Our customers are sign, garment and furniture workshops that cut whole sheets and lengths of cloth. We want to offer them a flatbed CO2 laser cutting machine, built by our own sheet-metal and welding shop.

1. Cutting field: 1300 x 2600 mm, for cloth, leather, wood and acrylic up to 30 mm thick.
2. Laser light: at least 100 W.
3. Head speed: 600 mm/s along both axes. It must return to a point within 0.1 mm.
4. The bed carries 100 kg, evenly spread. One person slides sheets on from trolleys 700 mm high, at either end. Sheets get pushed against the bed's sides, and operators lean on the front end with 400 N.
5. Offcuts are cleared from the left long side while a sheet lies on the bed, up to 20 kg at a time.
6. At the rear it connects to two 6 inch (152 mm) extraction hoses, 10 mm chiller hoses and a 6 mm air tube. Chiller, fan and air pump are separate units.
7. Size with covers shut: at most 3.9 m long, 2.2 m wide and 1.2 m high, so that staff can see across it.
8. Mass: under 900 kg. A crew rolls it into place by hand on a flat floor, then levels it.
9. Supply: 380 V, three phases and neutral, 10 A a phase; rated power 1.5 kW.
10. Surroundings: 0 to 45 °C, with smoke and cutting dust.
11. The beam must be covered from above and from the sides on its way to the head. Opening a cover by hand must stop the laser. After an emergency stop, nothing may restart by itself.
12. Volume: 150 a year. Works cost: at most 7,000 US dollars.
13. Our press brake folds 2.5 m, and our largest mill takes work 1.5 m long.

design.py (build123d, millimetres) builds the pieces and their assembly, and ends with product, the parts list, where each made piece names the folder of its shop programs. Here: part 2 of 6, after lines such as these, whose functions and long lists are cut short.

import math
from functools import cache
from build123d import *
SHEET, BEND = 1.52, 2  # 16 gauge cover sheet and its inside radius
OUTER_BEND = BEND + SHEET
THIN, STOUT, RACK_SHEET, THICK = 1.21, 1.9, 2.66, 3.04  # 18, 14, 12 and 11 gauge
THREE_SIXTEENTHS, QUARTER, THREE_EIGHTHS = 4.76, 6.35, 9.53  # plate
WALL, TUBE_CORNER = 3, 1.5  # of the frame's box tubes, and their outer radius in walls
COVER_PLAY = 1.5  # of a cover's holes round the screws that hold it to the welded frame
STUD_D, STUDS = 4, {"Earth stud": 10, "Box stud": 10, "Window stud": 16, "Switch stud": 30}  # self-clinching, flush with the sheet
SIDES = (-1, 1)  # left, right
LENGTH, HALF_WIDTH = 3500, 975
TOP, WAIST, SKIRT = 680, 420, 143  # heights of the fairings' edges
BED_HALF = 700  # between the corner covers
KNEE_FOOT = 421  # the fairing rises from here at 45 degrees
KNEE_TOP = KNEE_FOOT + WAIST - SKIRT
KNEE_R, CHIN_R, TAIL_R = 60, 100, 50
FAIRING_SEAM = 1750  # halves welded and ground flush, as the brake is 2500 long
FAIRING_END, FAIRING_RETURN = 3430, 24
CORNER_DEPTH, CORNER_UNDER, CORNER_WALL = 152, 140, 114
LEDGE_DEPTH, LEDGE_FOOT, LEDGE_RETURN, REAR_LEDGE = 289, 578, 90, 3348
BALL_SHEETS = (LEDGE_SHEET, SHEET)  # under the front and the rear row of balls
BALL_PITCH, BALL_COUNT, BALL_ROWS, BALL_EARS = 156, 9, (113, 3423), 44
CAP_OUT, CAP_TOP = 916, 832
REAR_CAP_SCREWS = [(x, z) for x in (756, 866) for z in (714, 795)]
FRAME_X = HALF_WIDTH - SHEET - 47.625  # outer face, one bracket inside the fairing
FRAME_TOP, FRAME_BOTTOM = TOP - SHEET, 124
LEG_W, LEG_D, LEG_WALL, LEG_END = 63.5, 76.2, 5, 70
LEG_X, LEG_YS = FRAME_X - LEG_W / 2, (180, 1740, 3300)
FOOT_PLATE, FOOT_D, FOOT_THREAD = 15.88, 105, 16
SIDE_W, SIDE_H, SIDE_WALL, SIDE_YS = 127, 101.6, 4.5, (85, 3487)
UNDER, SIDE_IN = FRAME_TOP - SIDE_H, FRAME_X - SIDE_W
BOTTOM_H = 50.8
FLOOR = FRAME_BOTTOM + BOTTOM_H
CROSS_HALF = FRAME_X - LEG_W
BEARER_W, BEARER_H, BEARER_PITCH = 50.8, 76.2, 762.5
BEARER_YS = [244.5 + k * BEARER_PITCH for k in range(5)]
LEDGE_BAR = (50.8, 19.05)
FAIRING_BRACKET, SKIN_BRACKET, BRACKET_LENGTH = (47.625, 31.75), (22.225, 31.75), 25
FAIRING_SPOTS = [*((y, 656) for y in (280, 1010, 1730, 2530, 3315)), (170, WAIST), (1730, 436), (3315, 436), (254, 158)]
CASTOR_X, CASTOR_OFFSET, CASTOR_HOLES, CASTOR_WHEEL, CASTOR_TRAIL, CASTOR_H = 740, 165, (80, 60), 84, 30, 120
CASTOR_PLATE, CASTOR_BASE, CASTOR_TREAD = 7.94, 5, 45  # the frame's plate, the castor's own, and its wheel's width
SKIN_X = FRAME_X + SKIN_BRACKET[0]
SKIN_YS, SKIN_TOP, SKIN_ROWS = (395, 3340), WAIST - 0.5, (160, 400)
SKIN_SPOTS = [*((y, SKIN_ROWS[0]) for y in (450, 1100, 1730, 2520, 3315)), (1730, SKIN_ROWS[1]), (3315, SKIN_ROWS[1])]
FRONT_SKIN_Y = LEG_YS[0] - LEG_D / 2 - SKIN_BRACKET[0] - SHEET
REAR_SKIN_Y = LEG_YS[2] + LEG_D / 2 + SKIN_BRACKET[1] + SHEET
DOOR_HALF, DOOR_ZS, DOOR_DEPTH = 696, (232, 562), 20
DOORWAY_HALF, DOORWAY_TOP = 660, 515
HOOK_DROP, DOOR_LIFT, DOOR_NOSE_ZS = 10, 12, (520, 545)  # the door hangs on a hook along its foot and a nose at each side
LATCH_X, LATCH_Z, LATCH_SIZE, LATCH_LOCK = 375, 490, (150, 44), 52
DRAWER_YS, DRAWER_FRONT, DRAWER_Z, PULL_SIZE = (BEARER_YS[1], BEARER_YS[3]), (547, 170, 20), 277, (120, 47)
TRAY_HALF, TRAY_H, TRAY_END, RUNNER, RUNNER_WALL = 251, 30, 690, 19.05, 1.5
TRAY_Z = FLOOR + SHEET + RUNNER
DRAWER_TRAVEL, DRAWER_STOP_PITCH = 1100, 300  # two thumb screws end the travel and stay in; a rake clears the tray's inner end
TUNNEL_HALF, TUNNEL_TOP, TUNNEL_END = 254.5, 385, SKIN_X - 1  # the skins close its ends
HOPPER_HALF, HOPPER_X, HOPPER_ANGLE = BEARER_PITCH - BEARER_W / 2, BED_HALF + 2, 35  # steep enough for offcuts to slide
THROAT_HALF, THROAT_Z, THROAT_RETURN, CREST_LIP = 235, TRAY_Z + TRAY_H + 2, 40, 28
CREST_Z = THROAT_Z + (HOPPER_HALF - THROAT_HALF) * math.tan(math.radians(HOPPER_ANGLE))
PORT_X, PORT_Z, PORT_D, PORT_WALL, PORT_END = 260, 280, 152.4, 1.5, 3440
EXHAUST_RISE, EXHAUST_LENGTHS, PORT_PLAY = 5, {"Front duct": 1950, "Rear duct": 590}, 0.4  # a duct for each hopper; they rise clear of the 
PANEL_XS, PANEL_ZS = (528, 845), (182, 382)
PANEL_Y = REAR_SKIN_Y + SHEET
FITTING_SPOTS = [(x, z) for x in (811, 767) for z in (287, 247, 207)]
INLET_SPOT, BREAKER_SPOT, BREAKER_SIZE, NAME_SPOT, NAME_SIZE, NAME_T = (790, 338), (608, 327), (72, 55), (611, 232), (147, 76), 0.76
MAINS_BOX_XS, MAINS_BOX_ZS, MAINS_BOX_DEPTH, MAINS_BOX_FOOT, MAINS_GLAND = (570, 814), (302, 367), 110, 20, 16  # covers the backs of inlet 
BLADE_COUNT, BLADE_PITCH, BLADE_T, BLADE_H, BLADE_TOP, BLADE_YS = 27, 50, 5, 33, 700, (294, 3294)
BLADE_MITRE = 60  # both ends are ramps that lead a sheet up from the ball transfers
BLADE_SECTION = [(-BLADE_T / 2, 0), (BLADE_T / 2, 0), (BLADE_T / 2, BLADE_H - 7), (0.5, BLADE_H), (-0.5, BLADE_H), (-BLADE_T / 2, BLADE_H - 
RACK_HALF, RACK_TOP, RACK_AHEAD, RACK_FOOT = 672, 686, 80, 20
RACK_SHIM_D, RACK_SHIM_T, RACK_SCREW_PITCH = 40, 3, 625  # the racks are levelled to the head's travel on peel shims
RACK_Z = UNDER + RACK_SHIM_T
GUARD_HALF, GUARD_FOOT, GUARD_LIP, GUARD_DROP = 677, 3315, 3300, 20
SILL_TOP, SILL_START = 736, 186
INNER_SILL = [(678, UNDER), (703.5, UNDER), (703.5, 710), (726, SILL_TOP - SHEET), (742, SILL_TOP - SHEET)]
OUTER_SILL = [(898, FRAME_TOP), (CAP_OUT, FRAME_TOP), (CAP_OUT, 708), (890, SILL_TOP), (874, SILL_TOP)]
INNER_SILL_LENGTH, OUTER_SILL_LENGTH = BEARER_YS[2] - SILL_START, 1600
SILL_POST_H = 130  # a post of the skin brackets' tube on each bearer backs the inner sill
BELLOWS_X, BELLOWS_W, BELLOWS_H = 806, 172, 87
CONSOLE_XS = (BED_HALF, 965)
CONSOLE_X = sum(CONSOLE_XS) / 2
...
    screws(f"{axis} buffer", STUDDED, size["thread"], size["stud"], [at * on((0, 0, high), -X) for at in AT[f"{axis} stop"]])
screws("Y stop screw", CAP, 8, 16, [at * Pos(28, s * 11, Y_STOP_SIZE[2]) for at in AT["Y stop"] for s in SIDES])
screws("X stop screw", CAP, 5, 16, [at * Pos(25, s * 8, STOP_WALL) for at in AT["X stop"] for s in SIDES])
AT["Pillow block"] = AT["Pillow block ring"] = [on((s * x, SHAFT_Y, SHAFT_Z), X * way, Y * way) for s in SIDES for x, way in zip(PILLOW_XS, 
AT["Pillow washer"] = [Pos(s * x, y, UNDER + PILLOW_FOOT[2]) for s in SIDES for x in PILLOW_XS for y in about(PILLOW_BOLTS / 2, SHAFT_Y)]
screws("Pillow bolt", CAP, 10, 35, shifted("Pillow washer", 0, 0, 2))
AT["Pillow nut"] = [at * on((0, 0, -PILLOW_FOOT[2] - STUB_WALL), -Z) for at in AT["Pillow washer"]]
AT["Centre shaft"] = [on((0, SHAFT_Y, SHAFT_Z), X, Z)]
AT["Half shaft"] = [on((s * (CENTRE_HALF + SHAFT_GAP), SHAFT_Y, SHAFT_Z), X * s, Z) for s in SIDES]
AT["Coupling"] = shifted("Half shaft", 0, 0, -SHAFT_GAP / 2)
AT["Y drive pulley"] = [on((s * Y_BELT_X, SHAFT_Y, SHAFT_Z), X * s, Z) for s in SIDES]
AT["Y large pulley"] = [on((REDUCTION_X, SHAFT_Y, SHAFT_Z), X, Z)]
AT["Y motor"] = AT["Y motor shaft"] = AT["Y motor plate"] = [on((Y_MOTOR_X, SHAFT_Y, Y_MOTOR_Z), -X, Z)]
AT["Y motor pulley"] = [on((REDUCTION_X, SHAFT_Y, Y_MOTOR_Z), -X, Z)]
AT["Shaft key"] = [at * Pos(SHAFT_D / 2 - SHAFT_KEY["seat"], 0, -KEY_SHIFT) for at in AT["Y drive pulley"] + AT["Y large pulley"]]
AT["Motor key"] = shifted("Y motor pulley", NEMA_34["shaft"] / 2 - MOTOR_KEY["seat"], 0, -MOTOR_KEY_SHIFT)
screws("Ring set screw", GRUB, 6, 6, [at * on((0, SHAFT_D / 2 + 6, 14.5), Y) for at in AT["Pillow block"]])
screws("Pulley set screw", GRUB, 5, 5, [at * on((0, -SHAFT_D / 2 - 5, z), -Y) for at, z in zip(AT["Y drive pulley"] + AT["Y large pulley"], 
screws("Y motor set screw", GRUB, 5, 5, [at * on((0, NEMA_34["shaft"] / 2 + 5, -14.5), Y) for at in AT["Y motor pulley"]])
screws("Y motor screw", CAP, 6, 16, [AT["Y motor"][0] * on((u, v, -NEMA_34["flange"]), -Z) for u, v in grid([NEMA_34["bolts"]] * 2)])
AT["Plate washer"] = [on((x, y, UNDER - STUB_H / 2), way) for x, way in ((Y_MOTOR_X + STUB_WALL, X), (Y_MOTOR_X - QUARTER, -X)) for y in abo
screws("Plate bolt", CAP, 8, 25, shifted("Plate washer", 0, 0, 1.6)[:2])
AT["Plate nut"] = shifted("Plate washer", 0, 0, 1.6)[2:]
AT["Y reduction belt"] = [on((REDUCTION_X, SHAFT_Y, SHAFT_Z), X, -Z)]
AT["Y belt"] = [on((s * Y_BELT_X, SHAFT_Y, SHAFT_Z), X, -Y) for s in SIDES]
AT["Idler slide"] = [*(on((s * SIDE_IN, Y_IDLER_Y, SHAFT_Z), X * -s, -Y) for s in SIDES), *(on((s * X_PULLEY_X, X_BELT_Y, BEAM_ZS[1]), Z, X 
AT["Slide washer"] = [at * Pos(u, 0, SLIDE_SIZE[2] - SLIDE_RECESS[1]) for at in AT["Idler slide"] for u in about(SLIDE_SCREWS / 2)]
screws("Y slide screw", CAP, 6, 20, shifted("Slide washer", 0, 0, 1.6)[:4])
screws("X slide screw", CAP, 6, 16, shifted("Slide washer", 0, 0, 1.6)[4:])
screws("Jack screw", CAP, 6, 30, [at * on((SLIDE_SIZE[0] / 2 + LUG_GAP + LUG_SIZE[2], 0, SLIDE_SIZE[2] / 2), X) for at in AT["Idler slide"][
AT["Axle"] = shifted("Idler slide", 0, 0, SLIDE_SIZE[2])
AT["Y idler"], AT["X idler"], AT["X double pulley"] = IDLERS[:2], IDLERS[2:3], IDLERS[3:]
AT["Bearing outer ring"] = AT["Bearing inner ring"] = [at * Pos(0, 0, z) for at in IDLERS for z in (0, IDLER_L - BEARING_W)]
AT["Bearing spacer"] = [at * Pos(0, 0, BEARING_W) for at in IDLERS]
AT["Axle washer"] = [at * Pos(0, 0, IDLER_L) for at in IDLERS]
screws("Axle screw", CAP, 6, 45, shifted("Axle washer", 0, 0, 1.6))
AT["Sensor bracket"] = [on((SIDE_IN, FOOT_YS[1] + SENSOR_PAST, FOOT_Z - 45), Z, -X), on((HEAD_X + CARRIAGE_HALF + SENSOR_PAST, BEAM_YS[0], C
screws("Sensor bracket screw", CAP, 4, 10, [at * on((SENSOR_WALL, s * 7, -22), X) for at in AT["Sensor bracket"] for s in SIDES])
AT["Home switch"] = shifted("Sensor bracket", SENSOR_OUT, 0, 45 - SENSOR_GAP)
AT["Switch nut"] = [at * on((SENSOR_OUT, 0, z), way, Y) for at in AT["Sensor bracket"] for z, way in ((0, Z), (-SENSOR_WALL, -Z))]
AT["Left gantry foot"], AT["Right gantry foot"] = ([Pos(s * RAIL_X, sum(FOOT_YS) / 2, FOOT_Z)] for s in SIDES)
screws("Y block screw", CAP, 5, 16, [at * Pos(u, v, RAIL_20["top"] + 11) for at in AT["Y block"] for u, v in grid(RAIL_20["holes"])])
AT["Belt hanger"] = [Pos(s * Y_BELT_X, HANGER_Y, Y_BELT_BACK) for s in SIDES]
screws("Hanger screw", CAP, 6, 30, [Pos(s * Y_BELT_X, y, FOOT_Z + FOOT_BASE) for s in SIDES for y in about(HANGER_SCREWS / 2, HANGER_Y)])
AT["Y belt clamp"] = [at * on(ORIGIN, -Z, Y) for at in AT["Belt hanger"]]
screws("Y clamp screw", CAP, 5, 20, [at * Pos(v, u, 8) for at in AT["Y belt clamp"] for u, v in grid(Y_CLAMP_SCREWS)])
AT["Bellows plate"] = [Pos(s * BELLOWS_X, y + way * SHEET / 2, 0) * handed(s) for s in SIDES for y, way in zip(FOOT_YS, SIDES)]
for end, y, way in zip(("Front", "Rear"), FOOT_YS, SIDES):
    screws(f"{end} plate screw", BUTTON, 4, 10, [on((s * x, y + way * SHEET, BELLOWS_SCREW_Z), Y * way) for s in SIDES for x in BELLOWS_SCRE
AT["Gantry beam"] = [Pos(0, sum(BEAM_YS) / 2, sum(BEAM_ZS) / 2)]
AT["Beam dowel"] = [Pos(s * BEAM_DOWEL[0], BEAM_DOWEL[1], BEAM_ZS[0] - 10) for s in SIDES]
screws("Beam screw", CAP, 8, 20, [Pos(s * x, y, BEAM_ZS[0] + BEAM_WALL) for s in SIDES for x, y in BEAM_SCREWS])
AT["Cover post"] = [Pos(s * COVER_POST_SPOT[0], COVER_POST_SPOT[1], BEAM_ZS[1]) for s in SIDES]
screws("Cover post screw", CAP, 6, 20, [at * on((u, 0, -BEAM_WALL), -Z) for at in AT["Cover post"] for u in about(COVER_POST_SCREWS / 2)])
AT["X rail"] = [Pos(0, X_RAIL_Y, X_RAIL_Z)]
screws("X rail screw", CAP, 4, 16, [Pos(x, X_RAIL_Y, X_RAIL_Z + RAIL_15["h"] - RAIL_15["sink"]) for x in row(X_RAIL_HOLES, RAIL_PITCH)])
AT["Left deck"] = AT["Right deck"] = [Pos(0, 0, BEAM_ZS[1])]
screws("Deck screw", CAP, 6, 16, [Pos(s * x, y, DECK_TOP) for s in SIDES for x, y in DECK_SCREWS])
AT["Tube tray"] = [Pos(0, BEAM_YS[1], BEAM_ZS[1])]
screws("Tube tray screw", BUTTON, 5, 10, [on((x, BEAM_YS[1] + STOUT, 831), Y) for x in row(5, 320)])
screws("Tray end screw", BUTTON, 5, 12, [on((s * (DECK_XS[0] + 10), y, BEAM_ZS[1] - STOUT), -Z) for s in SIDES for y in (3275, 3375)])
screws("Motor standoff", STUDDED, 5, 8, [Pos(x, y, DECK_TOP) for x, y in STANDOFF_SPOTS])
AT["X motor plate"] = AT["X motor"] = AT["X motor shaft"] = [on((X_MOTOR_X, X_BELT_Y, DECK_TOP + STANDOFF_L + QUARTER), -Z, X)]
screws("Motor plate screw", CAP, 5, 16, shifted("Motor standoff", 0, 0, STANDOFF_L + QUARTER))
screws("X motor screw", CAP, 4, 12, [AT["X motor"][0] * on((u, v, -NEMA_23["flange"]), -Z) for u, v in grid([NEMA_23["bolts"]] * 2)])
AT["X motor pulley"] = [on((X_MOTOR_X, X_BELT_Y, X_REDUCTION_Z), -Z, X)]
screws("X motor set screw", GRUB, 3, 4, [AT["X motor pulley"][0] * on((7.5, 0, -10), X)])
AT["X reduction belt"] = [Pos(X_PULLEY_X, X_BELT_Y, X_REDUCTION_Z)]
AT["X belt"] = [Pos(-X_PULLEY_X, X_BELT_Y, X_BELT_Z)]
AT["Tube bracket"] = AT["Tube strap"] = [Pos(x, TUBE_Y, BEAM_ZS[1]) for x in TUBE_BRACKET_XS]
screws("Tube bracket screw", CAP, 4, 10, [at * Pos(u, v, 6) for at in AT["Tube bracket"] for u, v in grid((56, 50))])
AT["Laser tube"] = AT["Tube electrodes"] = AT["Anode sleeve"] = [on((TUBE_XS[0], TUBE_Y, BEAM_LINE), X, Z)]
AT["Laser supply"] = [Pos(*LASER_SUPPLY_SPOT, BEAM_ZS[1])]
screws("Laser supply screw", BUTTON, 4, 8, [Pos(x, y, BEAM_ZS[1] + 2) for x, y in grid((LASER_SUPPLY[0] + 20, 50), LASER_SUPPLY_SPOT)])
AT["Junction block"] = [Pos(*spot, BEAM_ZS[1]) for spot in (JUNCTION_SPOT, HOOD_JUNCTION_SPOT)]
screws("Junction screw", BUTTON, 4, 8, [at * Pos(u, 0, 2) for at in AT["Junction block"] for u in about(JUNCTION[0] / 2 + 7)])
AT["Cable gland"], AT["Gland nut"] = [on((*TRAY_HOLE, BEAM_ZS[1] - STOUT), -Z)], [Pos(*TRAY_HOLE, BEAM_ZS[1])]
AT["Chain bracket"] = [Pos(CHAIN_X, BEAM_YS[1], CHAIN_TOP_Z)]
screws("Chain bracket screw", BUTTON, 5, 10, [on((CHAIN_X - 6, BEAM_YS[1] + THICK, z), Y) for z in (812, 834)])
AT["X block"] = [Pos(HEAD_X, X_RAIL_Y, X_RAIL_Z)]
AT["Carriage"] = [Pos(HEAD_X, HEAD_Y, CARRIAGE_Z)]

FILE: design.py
screws("X block screw", CAP, 4, 12, [Pos(x, y, CARRIAGE_Z + 7.5) for x, y in grid(RAIL_15["holes"], (HEAD_X, X_RAIL_Y))])
AT["X belt clamp"] = [on((HEAD_X, X_BELT_BACK, X_BELT_Z), Y, X)]
screws("X clamp screw", CAP, 3, 16, [AT["X belt clamp"][0] * Pos(u, v, 6) for u, v in grid(X_CLAMP_SCREWS)])
AT["Chain arm"] = [Pos(HEAD_X + 34, 0, CARRIAGE_Z + CARRIAGE_T)]
screws("Chain arm screw", BUTTON, 3, 8, [AT["Chain arm"][0] * Pos(u, X_RAIL_Y, SHEET) for u in about(7)])
AT["Mirror block"] = [on((MIRROR_X, TUBE_Y, BEAM_LINE), Y, -X), on((MIRROR_X, HEAD_Y, BEAM_LINE), -X, -Y), Pos(HEAD_X, HEAD_Y, BEAM_LINE)]
POST_TOP = on((0, -MIRROR_BLOCK_W / 2, 0), Y, -(X + Z).normalized())  # in a mirror block; its x points away from the mirror
AT["Mirror post"] = [at * POST_TOP * Pos(0, 0, -POST_H) for at in AT["Mirror block"][:2]]
AT["Mirror dowel"] = [at * Pos(POST_DOWEL_BACK, v, (POST_H - POST_DOWEL_L) / 2) for at in AT["Mirror post"] for v in about(POST_DOWEL_PITCH / 2)]
screws("Post screw", CAP, 6, 100, [at * on((MIRROR_BOLT, MIRROR_BLOCK_W / 2, MIRROR_BOLT), Y) for at in AT["Mirror block"][:2]])
AT["Mirror"] = [at * Rot(0, 45, 0) for at in AT["Mirror block"]]
AT["Mirror cell"] = shifted("Mirror", 0, 0, -CELL_LIP)
AT["Mirror ring"] = shifted("Mirror", 0, 0, MIRROR_T)
ADJUSTER_ANGLES, SPRING_ANGLES = (90, 210, 330), (30, 150, 270)
AT["Mirror adjuster"] = [at * Rot(0, 0, a) * Pos(CELL_CIRCLE, 0, -CELL_GAP) for at in AT["Mirror cell"] for a in ADJUSTER_ANGLES]
AT["Adjuster nut"] = shifted("Mirror adjuster", 0, 0, CELL_GAP + CELL_T)
AT["Mirror spring"] = [at * Rot(0, 0, a) * Pos(CELL_CIRCLE, 0, CELL_T) for at in AT["Mirror cell"] for a in SPRING_ANGLES]
screws("Spring screw", CAP, 3, 30, shifted("Mirror spring", 0, 0, SPRING_L))
AT["Barrel sleeve"] = [Pos(HEAD_X, HEAD_Y, CARRIAGE_Z - SLEEVE_L)]
screws("Sleeve screw", CAP, 4, 25, [on((HEAD_X, y, CARRIAGE_Z - SLEEVE_FLANGE[1]), -Z) for y in about(SLEEVE_SCREWS / 2, HEAD_Y)])
AT["Lens barrel"] = [Pos(HEAD_X, HEAD_Y, BARREL_Z)]
AT["Lens"] = [Pos(HEAD_X, HEAD_Y, LENS_Z)]
AT["Lens spacer"] = shifted("Lens", 0, 0, -SPACER_T)
AT["Lens ring"] = shifted("Lens spacer", 0, 0, -RING_T)
AT["Nozzle"] = AT["Nozzle guard"] = [Pos(HEAD_X, HEAD_Y, NOZZLE_Z)]
AT["Air elbow"] = [on((HEAD_X, HEAD_Y + BARREL_D / 2, NOZZLE_Z + AIR_PORT), Y, -X)]
AT["Thumb screw"] = [on((HEAD_X, HEAD_Y - BARREL_D / 2 + FOCUS_SLOT_DEPTH, CARRIAGE_Z - THUMB_DOWN), -Y)]
AT["Red pointer"] = [Pos(HEAD_X, HEAD_Y, BARREL_Z + 1)]
screws("Pointer screw", CAP, 4, 12, [AT["Red pointer"][0] * on((-POINTER_RING[0] / 2 - 4, -6, POINTER_RING[1] / 2), -Y)])
screws("Chain standoff", STUDDED, 5, 8, [Pos(x, X_CHAIN_Y, BEAM_ZS[1]) for x in X_TROUGH_POSTS])
AT["X chain trough"] = [Pos(0, X_CHAIN_Y, X_CHAIN_Z - SHEET)]
screws("X trough screw", BUTTON, 5, 10, shifted("Chain standoff", 0, 0, X_TROUGH_LIFT + SHEET))
AT["X chain"] = [Pos(0, X_CHAIN_Y, X_CHAIN_Z)]
X_CHAIN_END = HEAD_X + 21
screws("X chain screw", BUTTON, 3, 8, [Pos(x + u, X_CHAIN_Y, X_CHAIN_Z + z + 2) for x, z in ((X_CHAIN_START, 0), (X_CHAIN_END, 2 * X_CHAIN_R)) for u in X_CHAIN_SCREWS])

# Gantry covers
AT["Left end wall"] = AT["Right end wall"] = AT["Left end roof"] = AT["Right end roof"] = DATUM
LIP_MIDDLE = (COVER_LIP_X + COVER_X - SHEET) / 2
AT["Lip cheek"] = [Pos(s * LIP_MIDDLE, COVER_LIP_YS[0] + THICK / 2, COVER_LIP_Z) * handed(s) for s in SIDES]
AT["Rear lip cheek"] = [Pos(-LIP_MIDDLE, COVER_LIP_YS[1] - SHEET / 2, COVER_LIP_Z)]
AT["Hood rest"] = [Pos(s * COVER_POST_SPOT[0], 0, REST_Z) for s in SIDES]
screws("Rest screw", CAP, 6, 16, [at * Pos(u, COVER_POST_SPOT[1], REST_T - REST_SINK) for at in AT["Hood rest"] for u in about(COVER_POST_SCREWS / 2)])
screws("End cover screw", BUTTON, 4, 10, [Pos(s * (COVER_POST_SPOT[0] + REST_SCREWS / 2), y, HOOD_ZS[1]) for s in SIDES for y in ROOF_SCREW_YS])
screws("Lip screw", BUTTON, 5, 10, [on((s * x, COVER_LIP_YS[0], LIP_SCREW_Z), -Y) for s in SIDES for x in LIP_SCREW_XS])
AT["Mirror hatch"] = [Pos(0, 0, sum(HATCH_ZS) / 2) * Rot(0, 90 - 90 * s, 0) for s in SIDES]
screws("Hatch screw", BUTTON, 3, 6, [on((s * x, y, z), way) for s in SIDES for x, y, way in ((HATCH_START + HATCH_LAP, HOOD_YS[0] - THIN, -Y), (COVER_X + THIN, HATCH_END - HATCH_LAP, X * s))
                                     for z in HATCH_SCREW_ZS])
AT["Spine"] = AT["Front hood"] = AT["Rear hood"] = AT["Window"] = DATUM
AT["Window tape"] = [on((0, HOOD_YS[0] + SHEET, WINDOW_STUD_Z), Y, X)]
AT["Window strip"] = shifted("Window tape", 0, 0, TAPE_T + WINDOW_T)
AT["Window stud"] = [on((x, HOOD_YS[0], WINDOW_STUD_Z), Y, X) for x in row(WINDOW_STUDS, WINDOW_STUD_PITCH)]
AT["Window nut"] = shifted("Window stud", 0, 0, SHEET + TAPE_T + WINDOW_T + STOUT)
screws("Spine screw", BUTTON, 4, 10, [Pos(s * (COVER_POST_SPOT[0] - REST_SCREWS / 2), y, HOOD_ZS[1]) for s in SIDES for y in about(35, SPINE_Y)])
AT["Hinge fixed leaf"] = AT["Hinge moving leaf"] = AT["Hinge pin"] = [Pos(x, y, HOOD_ZS[1]) * Rot(0, 0, 90 * s) for y, s in zip(HINGE_YS, SIDES) for x in HINGE_XS]
for name, s in zip(("Spine hinge screw", "Hood hinge screw"), SIDES):
    screws(name, SUNK, 6, 16, [at * Pos(s * HINGE_PX / 2, v, HINGE_T - 0.4) for at in AT["Hinge pin"] for v in about(HINGE_PY / 2)])
AT["Hinge plate"] = [*shifted("Hinge pin", -HINGE_PX / 2, 0, -SHEET), *(at * Pos(HINGE_PX / 2, 0, -HOOD_SHEETS[k // 3]) for k, at in enumerate(AT["Hinge pin"]))]
AT["Hood switch"] = [*(on((s * (HOOD_HALF + 1), HOOD_YS[0] + SHEET, FRONT_SWITCH_Z), Y, X * -s) for s in SIDES),
                     *(on((s * REAR_SWITCH_X, HOOD_YS[1] - HOOD_SHEETS[1] - SWITCH_SIZE[0] - SWITCH_GAP, BEAM_ZS[1]), Z, Y) for s in SIDES)]
AT["Hood magnet"] = shifted("Hood switch", SWITCH_GAP, 0, SWITCH_SPACER)
SWITCH_FIXINGS = [at * Pos(-SWITCH_HOLES[0], v, SWITCH_SPACER + SWITCH_SIZE[2]) for at in AT["Hood switch"] for v in about(SWITCH_HOLES[1] / 2)]
AT["Switch stud nut"] = SWITCH_FIXINGS[:4]
AT["Switch stud"] = shifted("Switch stud nut", 0, 0, -SWITCH_SIZE[2] - SWITCH_SPACER - SHEET)
screws("Switch screw", BUTTON, 4, 25, SWITCH_FIXINGS[4:])

# Bed, skins and covers
AT["Inner sill"] = [Pos(0, SILL_START + (k + 0.5) * INNER_SILL_LENGTH, 0) * handed(s) for s in SIDES for k in (0, 1)]
screws("Sill screw", BUTTON, 5, 12, [Pos(s * (INNER_SILL[0][0] + 10), y + way * 11, UNDER + SHEET) for s in SIDES for way, ys in zip(SIDES, (BEARER_YS[:3], BEARER_YS[2:])) for y in ys])
AT["Blade rack"] = [Pos(0, y, RACK_Z) * handed(1 if y < BEARER_YS[3] else -1) for y in BEARER_YS]
AT["Rack shim"] = [at * Pos(x, 0, -RACK_SHIM_T) for at in AT["Blade rack"] for x in row(3, RACK_SCREW_PITCH)]
screws("Rack screw", BUTTON, 5, 16, shifted("Rack shim", 0, 0, RACK_SHIM_T + RACK_SHEET))
AT["Blade"] = [Pos(x, BLADE_YS[0], BLADE_TOP - BLADE_H) for x in row(BLADE_COUNT, BLADE_PITCH)]
AT["Left skin"] = AT["Right skin"] = AT["Rear skin"] = AT["Front skin"] = AT["Connection panel"] = AT["Door"] = DATUM
screws("Side skin screw", BUTTON, 5, 12, [on((s * (SKIN_X + SHEET), y, z), X * s) for s in SIDES for y, z in SKIN_SPOTS])
screws("Front skin screw", BUTTON, 5, 12, [on((x, FRONT_SKIN_Y, z), -Y) for x, z in FRONT_SKIN_SPOTS])
screws("Rear skin screw", BUTTON, 5, 12, [on((x, REAR_SKIN_Y, z), Y) for x, z in REAR_SKIN_SPOTS])
AT["Exhaust port"] = [Pos(s * PORT_X, REAR_SKIN_Y - SHEET, PORT_Z) for s in SIDES]
screws("Panel screw", BUTTON, 3, 6, [on((x, PANEL_Y, z), Y) for x in (PANEL_XS[0] + 6, PANEL_XS[1] - 6) for z in (PANEL_ZS[0] + 6, PANEL_ZS[1] - 6)])
FITTINGS = [on((x, PANEL_Y, z), Y, X) for x, z in FITTING_SPOTS]
AT["Hose bulkhead"], AT["Air bulkhead"], AT["Signal socket"] = FITTINGS[:2], FITTINGS[2:3], FITTINGS[3:]
AT["Fitting nut"], AT["Air nut"] = ([at * on((0, 0, -SHEET), -Z) for at in places] for places in (FITTINGS[:2] + FITTINGS[3:], FITTINGS[2:3]))
AT["Mains inlet"], AT["Main breaker"], AT["Rating plate"] = ([on((x, PANEL_Y, z), Y, X)] for x, z in (INLET_SPOT, BREAKER_SPOT, NAME_SPOT))
screws("Inlet screw", BUTTON, 3, 8, [AT[name][0] * Pos(u, 0, 3) for name, half in (("Mains inlet", 19), ("Main breaker", BREAKER_SIZE[0] / 2 - 4)) for u in about(half)])
AT["Mains box"] = DATUM
AT["Mains box lid"] = [Pos(0, REAR_SKIN_Y, z) for z in (MAINS_BOX_ZS[0] - SHEET, MAINS_BOX_ZS[1])]
AT["Box stud"] = [on((x + s * 13, PANEL_Y, sum(MAINS_BOX_ZS) / 2), -Y) for x, s in zip(MAINS_BOX_XS, SIDES)]
AT["Box nut"] = shifted("Box stud", 0, 0, 2 * SHEET)
AT["Mains gland"] = [on((BREAKER_SPOT[0] - 15, REAR_SKIN_Y - MAINS_BOX_DEPTH - SHEET, BREAKER_SPOT[1]), -Y, X), on((BAY_HALF + SHEET, *BAY_GLAND_SPOT), X, Z)]
AT["Mains gland nut"] = [at * on((0, 0, -SHEET), -Z, X) for at in AT["Mains gland"]]
AT["Door latch"] = [on((s * LATCH_X, FRONT_SKIN_Y - DOOR_DEPTH, LATCH_Z), -Y, X * -s) for s in SIDES]
AT["Latch cam"] = [on((s * (LATCH_X - LATCH_LOCK), FRONT_SKIN_Y + SHEET, LATCH_Z), Y, Z) for s in SIDES]
screws("Cam screw", BUTTON, 5, 10, shifted("Latch cam", 0, 0, 3))
DRAWER_X = -SKIN_X - SHEET - DRAWER_FRONT[2]
AT["Drawer front"] = AT["Drawer pull"] = [on((DRAWER_X, y, DRAWER_Z), -X, -Y) for y in DRAWER_YS]
AT["Drawer tray"] = [Pos(0, y, TRAY_Z) for y in DRAWER_YS]
screws("Drawer stop", STUDDED, 5, 16, [at * Pos(DRAWER_TRAVEL - SKIN_X + 5 / 2, v, THIN) for at in AT["Drawer tray"] for v in about(DRAWER_STOP_PITCH / 2)])
for name in ("Left front fairing", "Left rear fairing", "Left corner cover", "Right front fairing", "Right rear fairing", "Right corner cover", "Rear cover", "Rear ledge", "Rear cover floor",
             "Front ledge", "Front cap", "Console face", "Console neck", "Console back", "Console outer cheek", "Console inner cheek", "Left rear cap", "Right rear cap", "Electrics tray",
             "Left bay end", "Right bay end"):
    AT[name] = DATUM
AT["Corner wall"] = [Pos(s * (BED_HALF + SHEET / 2), 0, 0) for s in SIDES]
screws("Fairing screw", BUTTON, 5, 12, [on((s * HALF_WIDTH, y, z), X * s) for s in SIDES for y, z in FAIRING_SPOTS])
AT["Front cap cheek"] = [Pos(x, 0, 0) for x in (-CAP_OUT, -BED_HALF - SHEET)]
screws("Front cap screw", BUTTON, 5, 8, [on((-x, CAP_SCREW_Y, FRAME_TOP), -Z) for x in CAP_SCREW_XS])
AT["Console bar"] = [Pos(0, 0, TOP + 2 * SHEET)]
screws("Console screw", CAP, 6, 25, [AT["Console bar"][0] * Pos(x, CAP_SCREW_Y, THREE_EIGHTHS) for x in CONSOLE_SCREW_XS])
AT["Console edge trim"], AT["Chain edge trim"] = [Pos(*CONSOLE_HOLE[:2], FRAME_TOP)], [Pos(CHAIN_X, CHAIN_HOLE[0], FRAME_TOP)]
SLOPE_TOP, SLOPE_FOOT = (Vector(CONSOLE_X, *p) for p in CONSOLE_FACE[2:4])
AT["Keypad"] = AT["Keypad keys"] = AT["Keypad screen"] = [on((SLOPE_TOP + SLOPE_FOOT) / 2, X.cross(SLOPE_TOP - SLOPE_FOOT), X)]
BUTTONS = [Pos(x, BUTTON_Y, CONSOLE_FACE[1][1]) for x in row(4, BUTTON_PITCH, CONSOLE_X)]
AT["Key switch"], AT["Start button"], AT["Push button"], AT["Emergency stop"] = ([at] for at in BUTTONS)
AT["Button nut"] = [at * on((0, 0, -SHEET), -Z) for at in BUTTONS]
AT["USB socket"] = [on((CONSOLE_XS[1], y, z), X) for y, z in USB_SPOTS]
AT["Socket nut"] = [at * on((0, 0, -SHEET), -Z) for at in AT["USB socket"]]
screws("Rear cap screw", BUTTON, 4, 6, [on((s * x, SIDE_YS[1] + THREE_SIXTEENTHS + SHEET, z), Y) for s in SIDES for x, z in REAR_CAP_SCREWS])
AT["Ball transfer"] = AT["Transfer ball"] = [Pos(x, y, TOP) for y in BALL_ROWS for x in row(BALL_COUNT, BALL_PITCH)]
screws("Transfer screw", BUTTON, 4, 12, [at * Pos(u, 0, 1.5) for at in AT["Ball transfer"] for u in about(BALL_EARS / 2)])
AT["Chain trough"], AT["Y chain"] = [Pos(CHAIN_X, 0, TOP)], [Pos(CHAIN_X, 0, TOP + SHEET)]
screws("Trough screw", BUTTON, 3, 6, [Pos(CHAIN_X, y, TOP + SHEET) for y in (TROUGH_YS[0] + 20, 2320, 2840, 3400)])
screws("Y chain screw", BUTTON, 3, 8, [Pos(CHAIN_X + s * 8, y + 12, z + 2) for y, z in zip(CHAIN_YS, (TOP + SHEET, CHAIN_TOP_Z)) for s in SIDES])
AT["Front bellows"] = [Pos(s * BELLOWS_X, SILL_START, SILL_TOP) for s in SIDES]
AT["Rear bellows"] = [Pos(s * BELLOWS_X, FOOT_YS[1] + SHEET, SILL_TOP) for s in SIDES]

# Electrics
screws("Tray top screw", BUTTON, 5, 12, [on((x, BEARER_YS[0] - BEARER_W / 2 - STOUT, BAY_ROOF + 24), -Y) for x in row(3, 560)])
screws("Tray foot screw", BUTTON, 5, 12, [Pos(x, LEG_YS[0], FLOOR + STOUT) for x in row(2, 1120)])
for name, (x, *_) in UNITS.items():
    AT[name] = [on((x, BAY_WALL, BAY_Z), -Y, X)]
for name in ("Y driver", "X driver", "Controller"):
    AT[f"{name} plugs"] = AT[name]
AT["Wire duct"] = [on((0, BAY_WALL, z), -Y, X) for z in DUCT_ZS]
screws("Unit screw", BUTTON, 4, 8, [*(AT[name][0] * Pos(0, v, 2) for name, size in UNITS.items() for v in about(size[2] / 2 + 8)), *(at * Pos(u, 0, 2) for at in AT["Wire duct"] for u in row(3, 550))])
screws("Board standoff", STUDDED, 3, 6, [on((x, BAY_WALL, z), -Y) for x, z in grid(BOARD_HOLES, (BOARD_X, BAY_Z))])
AT["Relay board"] = [on((BOARD_X, BAY_WALL - BOARD_STANDOFF, BAY_Z), -Y, X)]
screws("Board screw", BUTTON, 3, 6, shifted("Board standoff", 0, 0, BOARD_STANDOFF + BOARD_T))
AT["Filter fan"] = [on((-BAY_HALF, FAN_Y, BAY_Z), X, Y)]

AT["Bay edge trim"] = [on((BAY_HALF, y, z), X, Y) for y, z in BAY_SLOT_SPOTS]
# Earth studs: the rear panel, three on the spine, the two hoods and the two end covers
BONDS = [(BOND_X, SPINE_Y, X, SHEET), *((s * SPINE_BOND_X, SPINE_Y, Y, SHEET) for s in SIDES), *((BOND_X, y, X, t) for y, t in zip(BOND_YS, HOOD_SHEETS)), *((s * ROOF_BOND_X, SPINE_Y, Y, SHEET) for s in SIDES)]
AT["Earth stud"] = [on((PANEL_EARTH_X, PANEL_Y, INLET_SPOT[1]), -Y, Z), *(on((x, y, HOOD_ZS[1]), -Z, across) for x, y, across, _ in BONDS)]
AT["Earth lug"] = [on((622, BAY_WALL, BAY_Z - 70), -Y, X), on((TRAY_EARTH_X, LASER_SUPPLY_SPOT[1], BEAM_ZS[1]), Z, Y), Pos(FRAME_EARTH_X, LEG_YS[0], FLOOR),
                   *(at * Pos(0, 0, t) for at, t in zip(AT["Earth stud"], (SHEET, *(bond[3] for bond in BONDS))))]
screws("Earth screw", BUTTON, 4, 8, shifted("Earth lug", 0, 0, 1)[:2])
screws("Frame earth screw", BUTTON, 4, 10, shifted("Earth lug", 0, 0, 1)[2:3])
AT["Earth nut"] = shifted("Earth lug", 0, 0, 1)[3:]

# Threads in thin walls: rivet nuts in the frame's tubes, self-clinching nuts behind sheet
for entry in (("Fairing bracket", "Fairing screw", SHEET), *(("Skin bracket", f"{skin} skin screw", SHEET) for skin in ("Side", "Front", "Rear")),
              ("Bearer", "Sill screw", SHEET), ("Bearer", "Rack screw", RACK_SHEET + RACK_SHIM_T), ("Bearer", "Tray top screw", STOUT), ("Bottom cross beam", "Tray foot screw", STOUT), ("Bottom cross beam", "Frame earth screw", 1),
              *(("Ledge bar", "Transfer screw", t + 1.5, *range(k * 2 * BALL_COUNT + 1, (k + 1) * 2 * BALL_COUNT + 1)) for k, t in enumerate(BALL_SHEETS)),
              *((f"{side} side beam", "Y slide screw", SLIDE_SIZE[2] - SLIDE_RECESS[1] + 1.6, k, k + 1) for side, k in (("Left", 1), ("Right", 3)))):
    captive(RIVET, *entry)
for entry in (("Right rear fairing", "Trough screw", 2 * SHEET), ("Right rear fairing", "Y chain screw", 2 * SHEET + 2, 1, 2), ("Front cap", "Front cap screw", 2 * SHEET),
              ("X chain trough", "X chain screw", SHEET + 2, 1, 2), ("Chain arm", "X chain screw", SHEET + 2, 3, 4), ("Drawer tray", "Drawer stop", THIN),
              ("Rear skin", "Panel screw", 2 * SHEET), ("Connection panel", "Inlet screw", SHEET + 3), ("Tube tray", "Switch screw", STOUT + SWITCH_SPACER + SWITCH_SIZE[2]),
              ("Left end wall", "Hatch screw", SHEET + THIN, 1, 2, 3, 4), ("Right end wall", "Hatch screw", SHEET + THIN, 5, 6, 7, 8),
              ("Electrics tray", "Unit screw", STOUT + 2), ("Electrics tray", "Board standoff", STOUT), ("Electrics tray", "Earth screw", STOUT + 1, 1),
              ("Tube tray", "Tube bracket screw", STOUT + 6), ("Tube tray", "Laser supply screw", STOUT + 2), ("Tube tray", "Junction screw", STOUT + 2), ("Tube tray", "Earth screw", STOUT + 1, 2)):
    captive(CLINCH, *entry)

# These screws turn with a shaft or are shaken by the drives, and go in with medium thread lock
LOCKED = {*(f"{piece} screw" for piece in ("Beam", "Tube tray", "Tray end", "Chain bracket", "Chain arm", "X chain", "Y chain", "Laser supply", "Junction", "Axle", "Spring", "Cam",
                                           "Y motor", "X motor", "Motor plate", "End cover", "Hatch", "Spine", "Spine hinge", "Hood hinge",
                                           "Post", "Cover post", "Rest", "Lip", "Switch", "X trough", "Front plate", "Rear plate", "Pad")), *(name for name in SCREWS if name.endswith("set screw"))}


def titled(name):
    return f"{name}, thread lock" if name in LOCKED else name


# Frame: one weldment of box tube


@cache
def make_leg():
    with BuildPart() as leg:
        box_tube(LEG_W, LEG_D, LEG_WALL, "z", (0, UNDER - LEG_END - FOOT_PLATE))
    return leg.part


@cache
def make_foot_plate():
    with BuildPart() as plate:
        pull(oblong(about(LEG_W / 2), about(LEG_D / 2), TUBE_CORNER * LEG_WALL), "z", (0, FOOT_PLATE))
        Hole(FOOT_THREAD / 2)
    return plate.part


@cache
def make_bottom_side_beam():
    with BuildPart() as beam:
        box_tube(LEG_W, BOTTOM_H, WALL, "y", about((LEG_YS[1] - LEG_YS[0] - LEG_D) / 2))
    return beam.part


@cache
def make_bottom_cross_beam():
    with BuildPart() as beam:
        box_tube(LEG_D, BOTTOM_H, WALL, "x", about(CROSS_HALF))
        nut_holes(beam, "Bottom cross beam")
    return beam.part


@cache
def make_bearer():
    with BuildPart() as bearer:
        box_tube(BEARER_W, BEARER_H, WALL, "x", about(CROSS_HALF))
        nut_holes(bearer, "Bearer")
    return bearer.part


def side_beam(name, tapped):
    with BuildPart() as beam:
        box_tube(SIDE_W, SIDE_H, SIDE_WALL, "y", SIDE_YS)
        screw_holes(beam, name, tap=["Pad screw", "Y stop screw", *tapped])
        nut_holes(beam, name)
    return beam.part


def make_left_side_beam():
    return side_beam("Left side beam", [])


def make_right_side_beam():
    return side_beam("Right side beam", ["Sensor bracket screw"])


@cache
def make_ledge_bar():
    with BuildPart() as bar:
        box_tube(*LEDGE_BAR, WALL, "x", about(SIDE_IN))
        nut_holes(bar, "Ledge bar")
    return bar.part


@cache
def make_rail_pad():
    with BuildPart() as pad:  # in two lengths a side, for the mill's travel; the rail's channel lines them up
        block(about(PAD_W / 2), (0, PAD_LENGTH), (0, PAD_H))
        block(about(PAD_SEAT_W / 2), (0, PAD_LENGTH), (PAD_SEAT, PAD_H), CUT)
        with Locations(*screw_seats(pad.part, "Rail pad", "Y rail screw")):
            Hole(SCREWS["Y rail screw"][1] / 2, 2 * PAD_H)
        screw_holes(pad, "Rail pad", sunk=["Pad screw"])
    return pad.part


@cache
def make_bearing_stub():
    with BuildPart() as stub:
        pull(angle_section(STUB_W, STUB_H, STUB_WALL), "y", [SHAFT_Y - y for y in STUB_YS])
        screw_holes(stub, "Bearing stub", clear=["Pillow bolt", "Plate bolt"])
    return stub.part


@cache
def make_tension_lug():
    with BuildPart() as lug:
        block(about(LUG_SIZE[0] / 2), (0, LUG_SIZE[1]), (0, LUG_SIZE[2]))
        screw_holes(lug, "Tension lug", clear=["Jack screw"])
    return lug.part


@cache
def make_castor_plate():
    wide, long = CROSS_HALF - CASTOR_X + 60, CASTOR_OFFSET - LEG_D / 2 + 50
    with BuildPart() as plate:
        pull(outline([(10, 0), (wide, 0), (wide, long, 12), (0, long), (0, 10)]), "z", about(CASTOR_PLATE / 2))
        screw_holes(plate, "Castor plate", tap=["Castor bolt"])
    return plate.part


@cache
def make_fairing_bracket():
    with BuildPart() as bracket:
        box_tube(*FAIRING_BRACKET, WALL, "z", about(BRACKET_LENGTH / 2))
        nut_holes(bracket, "Fairing bracket")
    return bracket.part


@cache
def make_skin_bracket():
    with BuildPart() as bracket:
        box_tube(*SKIN_BRACKET, WALL, "z", about(BRACKET_LENGTH / 2))
        nut_holes(bracket, "Skin bracket")
    return bracket.part


@cache
def make_drawer_tunnel():
    with BuildPart() as channel:  # the drawer's way; under the hopper its walls end at the slopes
        pull(folded([(-TUNNEL_HALF, TUNNEL_TOP), (-TUNNEL_HALF, FLOOR), (TUNNEL_HALF, FLOOR), (TUNNEL_HALF, TUNNEL_TOP)]), "x", about(TUNNEL_END))
        block(about(HOPPER_X), about(TUNNEL_HALF), (THROAT_Z, TUNNEL_TOP), CUT)
    return channel.part


@cache
def make_drawer_runner():
    with BuildPart() as runner:
        box_tube(RUNNER, RUNNER, RUNNER_WALL, "x", (-TUNNEL_END, TRAY_END))
    return runner.part


@cache
def make_hopper_side():
    x, inner, foot, notch = HOPPER_X, TUNNEL_HALF - SHEET, TUNNEL_TOP + BEND, BEARER_W / 2 + 0.5
    half = [(inner, foot), (inner, foot + SHEET), (TUNNEL_HALF, foot + SHEET), (TUNNEL_HALF, THROAT_Z), (THROAT_HALF + THROAT_RETURN, THROAT_Z), (HOPPER_HALF, CREST_Z - CREST_LIP),
            (HOPPER_HALF, UNDER), (notch, UNDER), (notch, UNDER - BEARER_H - 0.5)]
    with BuildPart() as side:
        pull(outline(half + [(-y, z) for y, z in half[::-1]]), "x", (x, x + SHEET))
        flange((x, -inner, foot), (x, inner, foot), -Z, X, TUNNEL_END - x)  # roofs the tunnel's end
    return side.part

def hopper_slope(name, *ducts):
    """A sheet from a bearer down into the tray; its return lies 2 above the tray's wall, and holds the drawn drawer level."""
    middle, r = Plane((0, THROAT_HALF, THROAT_Z), X, Z.rotate(Axis.X, HOPPER_ANGLE)).offset(-SHEET / 2), (PORT_D + PORT_PLAY) / 2
    with BuildPart() as slope:
        pull(folded([(HOPPER_HALF, CREST_Z - CREST_LIP), (HOPPER_HALF, CREST_Z), (THROAT_HALF, THROAT_Z), (THROAT_HALF + THROAT_RETURN, THROAT_Z)]), "x", about(HOPPER_X))
        for axis in ((AT[name][0].inverse() * AT[duct][0]).y_axis for duct in ducts):
            slant = math.asin(abs(axis.direction.dot(middle.z_dir)))
            with BuildSketch(Plane(middle.intersect(axis), X, middle.z_dir)):
                Ellipse(r, (r + SHEET / 2 * math.cos(slant)) / math.sin(slant))
            extrude(amount=SHEET, both=True, mode=CUT)
    return slope.part


def make_hopper_slope():
    return hopper_slope("Hopper slope")


def make_second_hopper_slope():
    return hopper_slope("Second hopper slope", "Front duct")


def make_third_hopper_slope():
    return hopper_slope("Third hopper slope", "Front duct")


def make_fourth_hopper_slope():
    return hopper_slope("Fourth hopper slope", "Front duct", "Rear duct")


def duct(length):
    with BuildPart() as tube:  # its rear end is mitred to meet the exhaust port
        rod(PORT_D, Y * -length, Y, length + PORT_D)
        rod(PORT_D - 2 * PORT_WALL, Y * -length, Y, length + PORT_D, CUT)
        split(bisect_by=Plane(ORIGIN, X, Y.rotate(Axis.X, EXHAUST_RISE)), keep=Keep.BOTTOM)
    return tube.part


def make_front_duct():
    return duct(EXHAUST_LENGTHS["Front duct"])


def make_rear_duct():
    return duct(EXHAUST_LENGTHS["Rear duct"])


@cache
def make_outer_sill():
    with BuildPart() as sill:  # in two lengths a side, for the brake
        pull(folded(OUTER_SILL), "y", about(OUTER_SILL_LENGTH / 2))
    return sill.part


@cache
def make_sill_post():
    with BuildPart() as post:  # takes the push of a sheet against the bed's side; its face toward the sill is left unwelded
        box_tube(*SKIN_BRACKET, WALL, "z", (0, SILL_POST_H))
    return post.part


@cache
def make_bellows_bracket():
    half, high = (CAP_OUT - INNER_SILL[1][0]) / 2 - OUTER_BEND, CAP_TOP + 1 - FRAME_TOP - OUTER_BEND
    depth = SILL_START - CORNER_DEPTH - 1
    with BuildPart() as bracket:
        block(about(half), (-SHEET, 0), (0, high))
        flange((0.5 - half, 0, high), (half - 0.5, 0, high), Z, -Y, depth)
        for s in SIDES:
            flange((s * half, 0, 0), (s * half, 0, high - 0.5), X * s, -Y, depth)
    return bracket.part


@cache
def make_rear_bracket():
    with BuildPart() as bracket:
        pull(oblong((BED_HALF + 12, CAP_OUT - 6), (FRAME_TOP - 30, CAP_TOP - 6), 3), "y", about(THREE_SIXTEENTHS / 2))
        screw_holes(bracket, "Rear bracket", tap=["Rear cap screw"])
    return bracket.part


def make_drive_guard():
    with BuildPart() as guard:  # covers the cross shaft on the bed's side, and stops the blades endwise
        pull(folded([(GUARD_FOOT, UNDER), (REAR_LEDGE, UNDER), (REAR_LEDGE, FRAME_TOP), (GUARD_LIP, FRAME_TOP), (GUARD_LIP, FRAME_TOP - GUARD_DROP)]), "x", about(GUARD_HALF))
    return guard.part


def make_console_lug():
    with BuildPart() as lug:
        pull(angle_section(CONSOLE_LUG, SIDE_H, QUARTER), "y", about(SIDE_W / 2))
        screw_holes(lug, "Console lug", tap=["Console screw"])
    return lug.part


@cache
def make_cable_hanger():
    ys = about(THREE_SIXTEENTHS / 2)
    with BuildPart() as hanger:
        pull(outline([(HANGER_XS[0], UNDER - BEARER_H), (HANGER_XS[0], HANGER_FOOT, 8), (HANGER_XS[1], HANGER_FOOT, 8), (HANGER_XS[1], UNDER - BEARER_H)]), "y", ys)
        pull([oblong((HANGER_XS[0] + 6, HANGER_XS[1] - 12), zs, 5) for zs in HANGER_WINDOWS], "y", ys, CUT)
    return hanger.part


# Bed


@cache
def make_inner_sill():
    with BuildPart() as sill:  # in two lengths a side, for the brake
        pull(folded(INNER_SILL), "y", about(INNER_SILL_LENGTH / 2))
        screw_holes(sill, "Inner sill", wide=["Sill screw"])
    return sill.part


@cache
def make_blade_rack():
    face = RACK_AHEAD + RACK_SHEET
    with BuildPart() as rack:
        pull(folded([(-RACK_FOOT, 0), (face, 0), (face, RACK_TOP - RACK_Z)], RACK_SHEET, 3), "x", about(RACK_HALF))
        with Locations(*[(x, face, BLADE_TOP - BLADE_H - RACK_Z) for x in row(BLADE_COUNT, BLADE_PITCH)]):
            Box(BLADE_T + 0.4, 4 * RACK_SHEET, BLADE_H, align=UPWARD, mode=CUT)
        screw_holes(rack, "Blade rack", wide=["Rack screw"])
    return rack.part


@cache
def make_blade():
    long, ramp = BLADE_YS[1] - BLADE_YS[0], BLADE_H * math.tan(math.radians(BLADE_MITRE))
    with BuildPart() as blade:
        pull(outline(BLADE_SECTION), "y", (0, long))
        pull(outline([(0, 0), (long, 0), (long - ramp, BLADE_H), (ramp, BLADE_H)]), "x", about(BLADE_T), Mode.INTERSECT)
    return blade.part


# Skins, door and drawers


def side_skin(name, side, drawers):
    xs = (side * SKIN_X, side * (SKIN_X + SHEET))
    with BuildPart() as skin:
        block(xs, SKIN_YS, (SKIRT, SKIN_TOP))
        for y in drawers:
            pull(oblong(about(TUNNEL_HALF, y), (TRAY_Z - 3, DRAWER_Z + 75), 3), "x", xs, CUT)
        screw_holes(skin, name, wide=["Side skin screw"])
    return skin.part


def make_left_skin():
    return side_skin("Left skin", -1, DRAWER_YS)


def make_right_skin():
    return side_skin("Right skin", 1, [])


def make_rear_skin():
    x, ys = SKIN_X + SHEET, (REAR_SKIN_Y - SHEET, REAR_SKIN_Y)
    with BuildPart() as skin:
        pull(folded([(x, SKIN_YS[1]), (x, REAR_SKIN_Y), (-x, REAR_SKIN_Y), (-x, SKIN_YS[1])]), "z", (SKIRT, SKIN_TOP))
        pull(oblong((PANEL_XS[0] + 10, PANEL_XS[1] - 10), (PANEL_ZS[0] + 10, PANEL_ZS[1] - 10), 5), "y", ys, CUT)
        for port in about(PORT_X):
            rod(PORT_D + PORT_PLAY, (port, ys[0], PORT_Z), Y, SHEET, CUT)
        screw_holes(skin, "Rear skin", wide=["Rear skin screw"])
        nut_holes(skin, "Rear skin")
    return skin.part


@cache
def make_exhaust_port():
    length = PORT_END - REAR_SKIN_Y + SHEET
    with BuildPart() as tube:  # for 6 inch hose
        rod(PORT_D, ORIGIN, Y, length)
        rod(PORT_D - 2 * PORT_WALL, ORIGIN, Y, length, CUT)
    return tube.part


def make_connection_panel():
    ys = (REAR_SKIN_Y, PANEL_Y)
    with BuildPart() as panel:
        pull(oblong(PANEL_XS, PANEL_ZS, 4), "y", ys)
        for (x, z), d in (*zip(FITTING_SPOTS, (16.2, 16.2, 14.2, 16.2, 16.2, 16.2)), (INLET_SPOT, 26.4)):  # the third is for air
            rod(d, (x, ys[0], z), Y, SHEET, CUT)
        pull(oblong(about(BREAKER_SIZE[0] / 2 - 9, BREAKER_SPOT[0]), about(BREAKER_SIZE[1] / 2 - 4, BREAKER_SPOT[1])), "y", ys, CUT)
        screw_holes(panel, "Connection panel", clear=["Panel screw"])
        nut_holes(panel, "Connection panel")
        stud_holes(panel, "Connection panel", "Earth stud", "Box stud")
    return panel.part


def make_mains_box():
    (left, right), y = MAINS_BOX_XS, REAR_SKIN_Y
    with BuildPart() as box:
        pull(folded([(right + MAINS_BOX_FOOT, y), (right, y), (right, y - MAINS_BOX_DEPTH), (left, y - MAINS_BOX_DEPTH), (left, y), (left - MAINS_BOX_FOOT, y)]), "z", MAINS_BOX_ZS)
        rod(MAINS_GLAND + 0.2, AT["Mains gland"][0].position, Y, SHEET, CUT)
        stud_holes(box, "Mains box", "Box stud", d=STUD_D + COVER_PLAY)
    return box.part


@cache
def make_mains_box_lid():
    left, right, back = MAINS_BOX_XS[0] - SHEET, MAINS_BOX_XS[1] + SHEET, -MAINS_BOX_DEPTH - SHEET
    with BuildPart() as lid:
        pull(outline([(left, 0), (left, back, OUTER_BEND), (right, back, OUTER_BEND), (right, 0)]), "z", (0, SHEET))
    return lid.part


def make_rating_plate():
    with BuildPart() as plate:
        pull(oblong(about(NAME_SIZE[0] / 2), about(NAME_SIZE[1] / 2), 3), "z", (0, NAME_T))
    return plate.part


def make_front_skin():
    y, top = FRONT_SKIN_Y, UNDER - 2
    with BuildPart() as skin:
        pull(folded([(y + 20, top), (y, top), (y, SKIRT + 2), (y + 20, SKIRT + 2)]), "x", about(FRAME_X))
        pull(oblong(about(DOORWAY_HALF), (DOOR_ZS[0], DOORWAY_TOP), 2), "y", (y, y + SHEET), CUT)
        pull([oblong(about(2.5, s * (DOOR_HALF - SHEET / 2)), (DOOR_NOSE_ZS[0] - 1, DOOR_NOSE_ZS[1] + DOOR_LIFT + 1), 1) for s in SIDES], "y", (y, y + SHEET), CUT)  # for the door's noses
        screw_holes(skin, "Front skin", wide=["Front skin screw"])
    return skin.part


def make_door():
    y, half, (foot, top) = FRONT_SKIN_Y - DOOR_DEPTH, DOOR_HALF - OUTER_BEND, DOOR_ZS
    low, high, hook = foot + OUTER_BEND, top - OUTER_BEND, FRONT_SKIN_Y + SHEET + 2.5
    (under, over), behind = DOOR_NOSE_ZS, hook - SHEET
    nose = [(FRONT_SKIN_Y, under), (behind, under), (behind, under - HOOK_DROP, 2), (behind + 8, under - HOOK_DROP, 2), (behind + 8, over, 4), (FRONT_SKIN_Y, over)]
    with BuildPart() as door:
        block(about(half), (y, y + SHEET), (low, high))
        pull(folded([(y, low), (y, foot), (hook, foot), (hook, foot - HOOK_DROP)]), "x", about(DOORWAY_HALF - 3))  # hooks over the doorway's edge
        flange((0.5 - half, y, high), (half - 0.5, y, high), Z, Y, DOOR_DEPTH)
        for s in SIDES:
            flange((s * half, y, low + 0.5), (s * half, y, high - 0.5), X * s, Y, DOOR_DEPTH)
            pull(outline(nose), "x", (s * DOOR_HALF, s * (DOOR_HALF - SHEET)))  # keeps the unlocked door upright
            pull(oblong(about(LATCH_SIZE[0] / 2 - 5, s * LATCH_X), about(LATCH_SIZE[1] / 2 - 5, LATCH_Z)), "y", (y, y + SHEET), CUT)
    return door.part


@cache
def make_drawer_front():
    u, v = (size / 2 - OUTER_BEND for size in DRAWER_FRONT[:2])
    with BuildPart() as front:
        block(about(u), about(v), (-SHEET, 0))
        for s in SIDES:
            flange((0.5 - u, s * v, 0), (u - 0.5, s * v, 0), Y * s, -Z, DRAWER_FRONT[2])
            flange((s * u, 0.5 - v, 0), (s * u, v - 0.5, 0), X * s, -Z, DRAWER_FRONT[2])
        block(about(PULL_SIZE[0] / 2 - 5), about(PULL_SIZE[1] / 2 - 5), (-SHEET, 0), CUT)
    return front.part


@cache
def make_drawer_tray():
    start, end, half = DRAWER_X + SHEET, TRAY_END - BEND - THIN, TRAY_HALF - BEND - THIN
    with BuildPart() as tray:
        block((start, end), about(half), (0, THIN))
        flange((end, 0.5 - half, 0), (end, half - 0.5, 0), X, Z, TRAY_H, THIN)
        for s in SIDES:
            flange((start, s * half, 0), (end - 0.5, s * half, 0), Y * s, Z, TRAY_H, THIN)
        nut_holes(tray, "Drawer tray")
    return tray.part


# Fairings and ledges


def cable_hole(x, y, long, wide, zs):
    pull(oblong(about(wide / 2, x), about(long / 2, y), CABLE_HOLE_R), "z", zs, CUT)


def front_fairing(name, side):
    x, edge, inward = side * HALF_WIDTH, OUTER_BEND, X * -side
    slant, normal, tangent = Vector(0, 1, 1).normalized(), Vector(0, 1, -1).normalized(), KNEE_R * math.tan(math.radians(22.5))
    set_back = edge * math.tan(math.radians(22.5))
    foot, knee = Vector(x, KNEE_FOOT - set_back, SKIRT + edge), Vector(x, KNEE_TOP - set_back, WAIST + edge)
    with BuildPart() as fairing:
        pull(outline([(0, TOP, edge), (0, SKIRT, CHIN_R), (CORNER_UNDER, SKIRT), (CORNER_UNDER, foot.Z), (foot.Y, foot.Z), (knee.Y, knee.Z, KNEE_R), (FAIRING_SEAM, knee.Z),
                      (FAIRING_SEAM, TOP - edge), (CORNER_DEPTH - 1, TOP - edge), (CORNER_DEPTH - 1, TOP)]), "x", (x, x - side * SHEET))
        flange((x, CORNER_DEPTH + 1, TOP - edge), (x, FAIRING_SEAM, TOP - edge), Z, inward, HALF_WIDTH - CAP_OUT - 1)
        flange((x, CORNER_UNDER + 2, foot.Z), foot - Y, -Z, inward, FAIRING_RETURN)
        flange(foot + slant, knee - slant * (tangent + 1), normal, inward, FAIRING_RETURN)
        flange(knee + Y * (tangent + 1), (x, FAIRING_SEAM, knee.Z), -Z, inward, FAIRING_RETURN)
        screw_holes(fairing, name, wide=["Fairing screw"])
    return fairing.part


def make_left_front_fairing():
    return front_fairing("Left front fairing", -1)


def make_right_front_fairing():
    return front_fairing("Right front fairing", 1)


def rear_fairing(name, side):
    section = [(HALF_WIDTH - FAIRING_RETURN, WAIST), (HALF_WIDTH, WAIST), (HALF_WIDTH, TOP), (CAP_OUT + 1, TOP)]
    with BuildPart() as fairing:
        pull(folded([(side * x, z) for x, z in section][::side]), "y", (FAIRING_SEAM, FAIRING_END))
        screw_holes(fairing, name, wide=["Fairing screw"])
        if side > 0:
            cable_hole(CHAIN_X, *CHAIN_HOLE, (FRAME_TOP, TOP))
            nut_holes(fairing, name)
    return fairing.part


def make_left_rear_fairing():
    return rear_fairing("Left rear fairing", -1)


def make_right_rear_fairing():
    return rear_fairing("Right rear fairing", 1)


def corner_cover(name, side, screw):
    with BuildPart() as cover:
        pull(folded([(CORNER_DEPTH, TOP), (0, TOP), (0, SKIRT, CHIN_R - SHEET), (CORNER_UNDER, SKIRT)]), "x", (side * (BED_HALF + SHEET), side * (HALF_WIDTH - SHEET)))
        screw_holes(cover, name, wide=[screw])
        if side > 0:
            pull(slot(*CONSOLE_HOLE), "z", (FRAME_TOP, TOP), CUT)
    return cover.part


def make_left_corner_cover():
    return corner_cover("Left corner cover", -1, "Front cap screw")


def make_right_corner_cover():
    return corner_cover("Right corner cover", 1, "Console screw")


@cache
def make_corner_wall():
    notch = (SIDE_YS[0] - CONSOLE_LUG - 1, UNDER - 2)  # passes the side beam and the console's lug
    with BuildPart() as wall:
        pull(outline([(0, TOP, OUTER_BEND), (0, SKIRT, CHIN_R), (CORNER_WALL, SKIRT), (CORNER_WALL, notch[1]), notch, (notch[0], TOP)]), "x", about(SHEET / 2))
    return wall.part


def make_rear_cover():
    r = TAIL_R - SHEET
    with BuildPart() as cover:
        pull(folded([(HALF_WIDTH, FAIRING_END), (HALF_WIDTH, LENGTH, r), (-HALF_WIDTH, LENGTH, r), (-HALF_WIDTH, FAIRING_END)]), "z", (WAIST, TOP))
    return cover.part


def tail_plate(front):
    """The outline of a plate that fills the rear cover, from its right half's front edge."""
    half = [*front, (HALF_WIDTH - SHEET, FAIRING_END), (HALF_WIDTH - SHEET, LENGTH - SHEET, TAIL_R - SHEET)]
    return outline(half + [(-x, *rest) for x, *rest in half[::-1]])


def make_rear_ledge():
    back = SIDE_YS[1] + THREE_SIXTEENTHS + 0.5
    with BuildPart() as ledge:
        pull(tail_plate([(BED_HALF, REAR_LEDGE), (BED_HALF, back), (CAP_OUT + 1, back), (CAP_OUT + 1, FAIRING_END)]), "z", (FRAME_TOP, TOP))
        screw_holes(ledge, "Rear ledge", wide=["Transfer screw"])
    return ledge.part
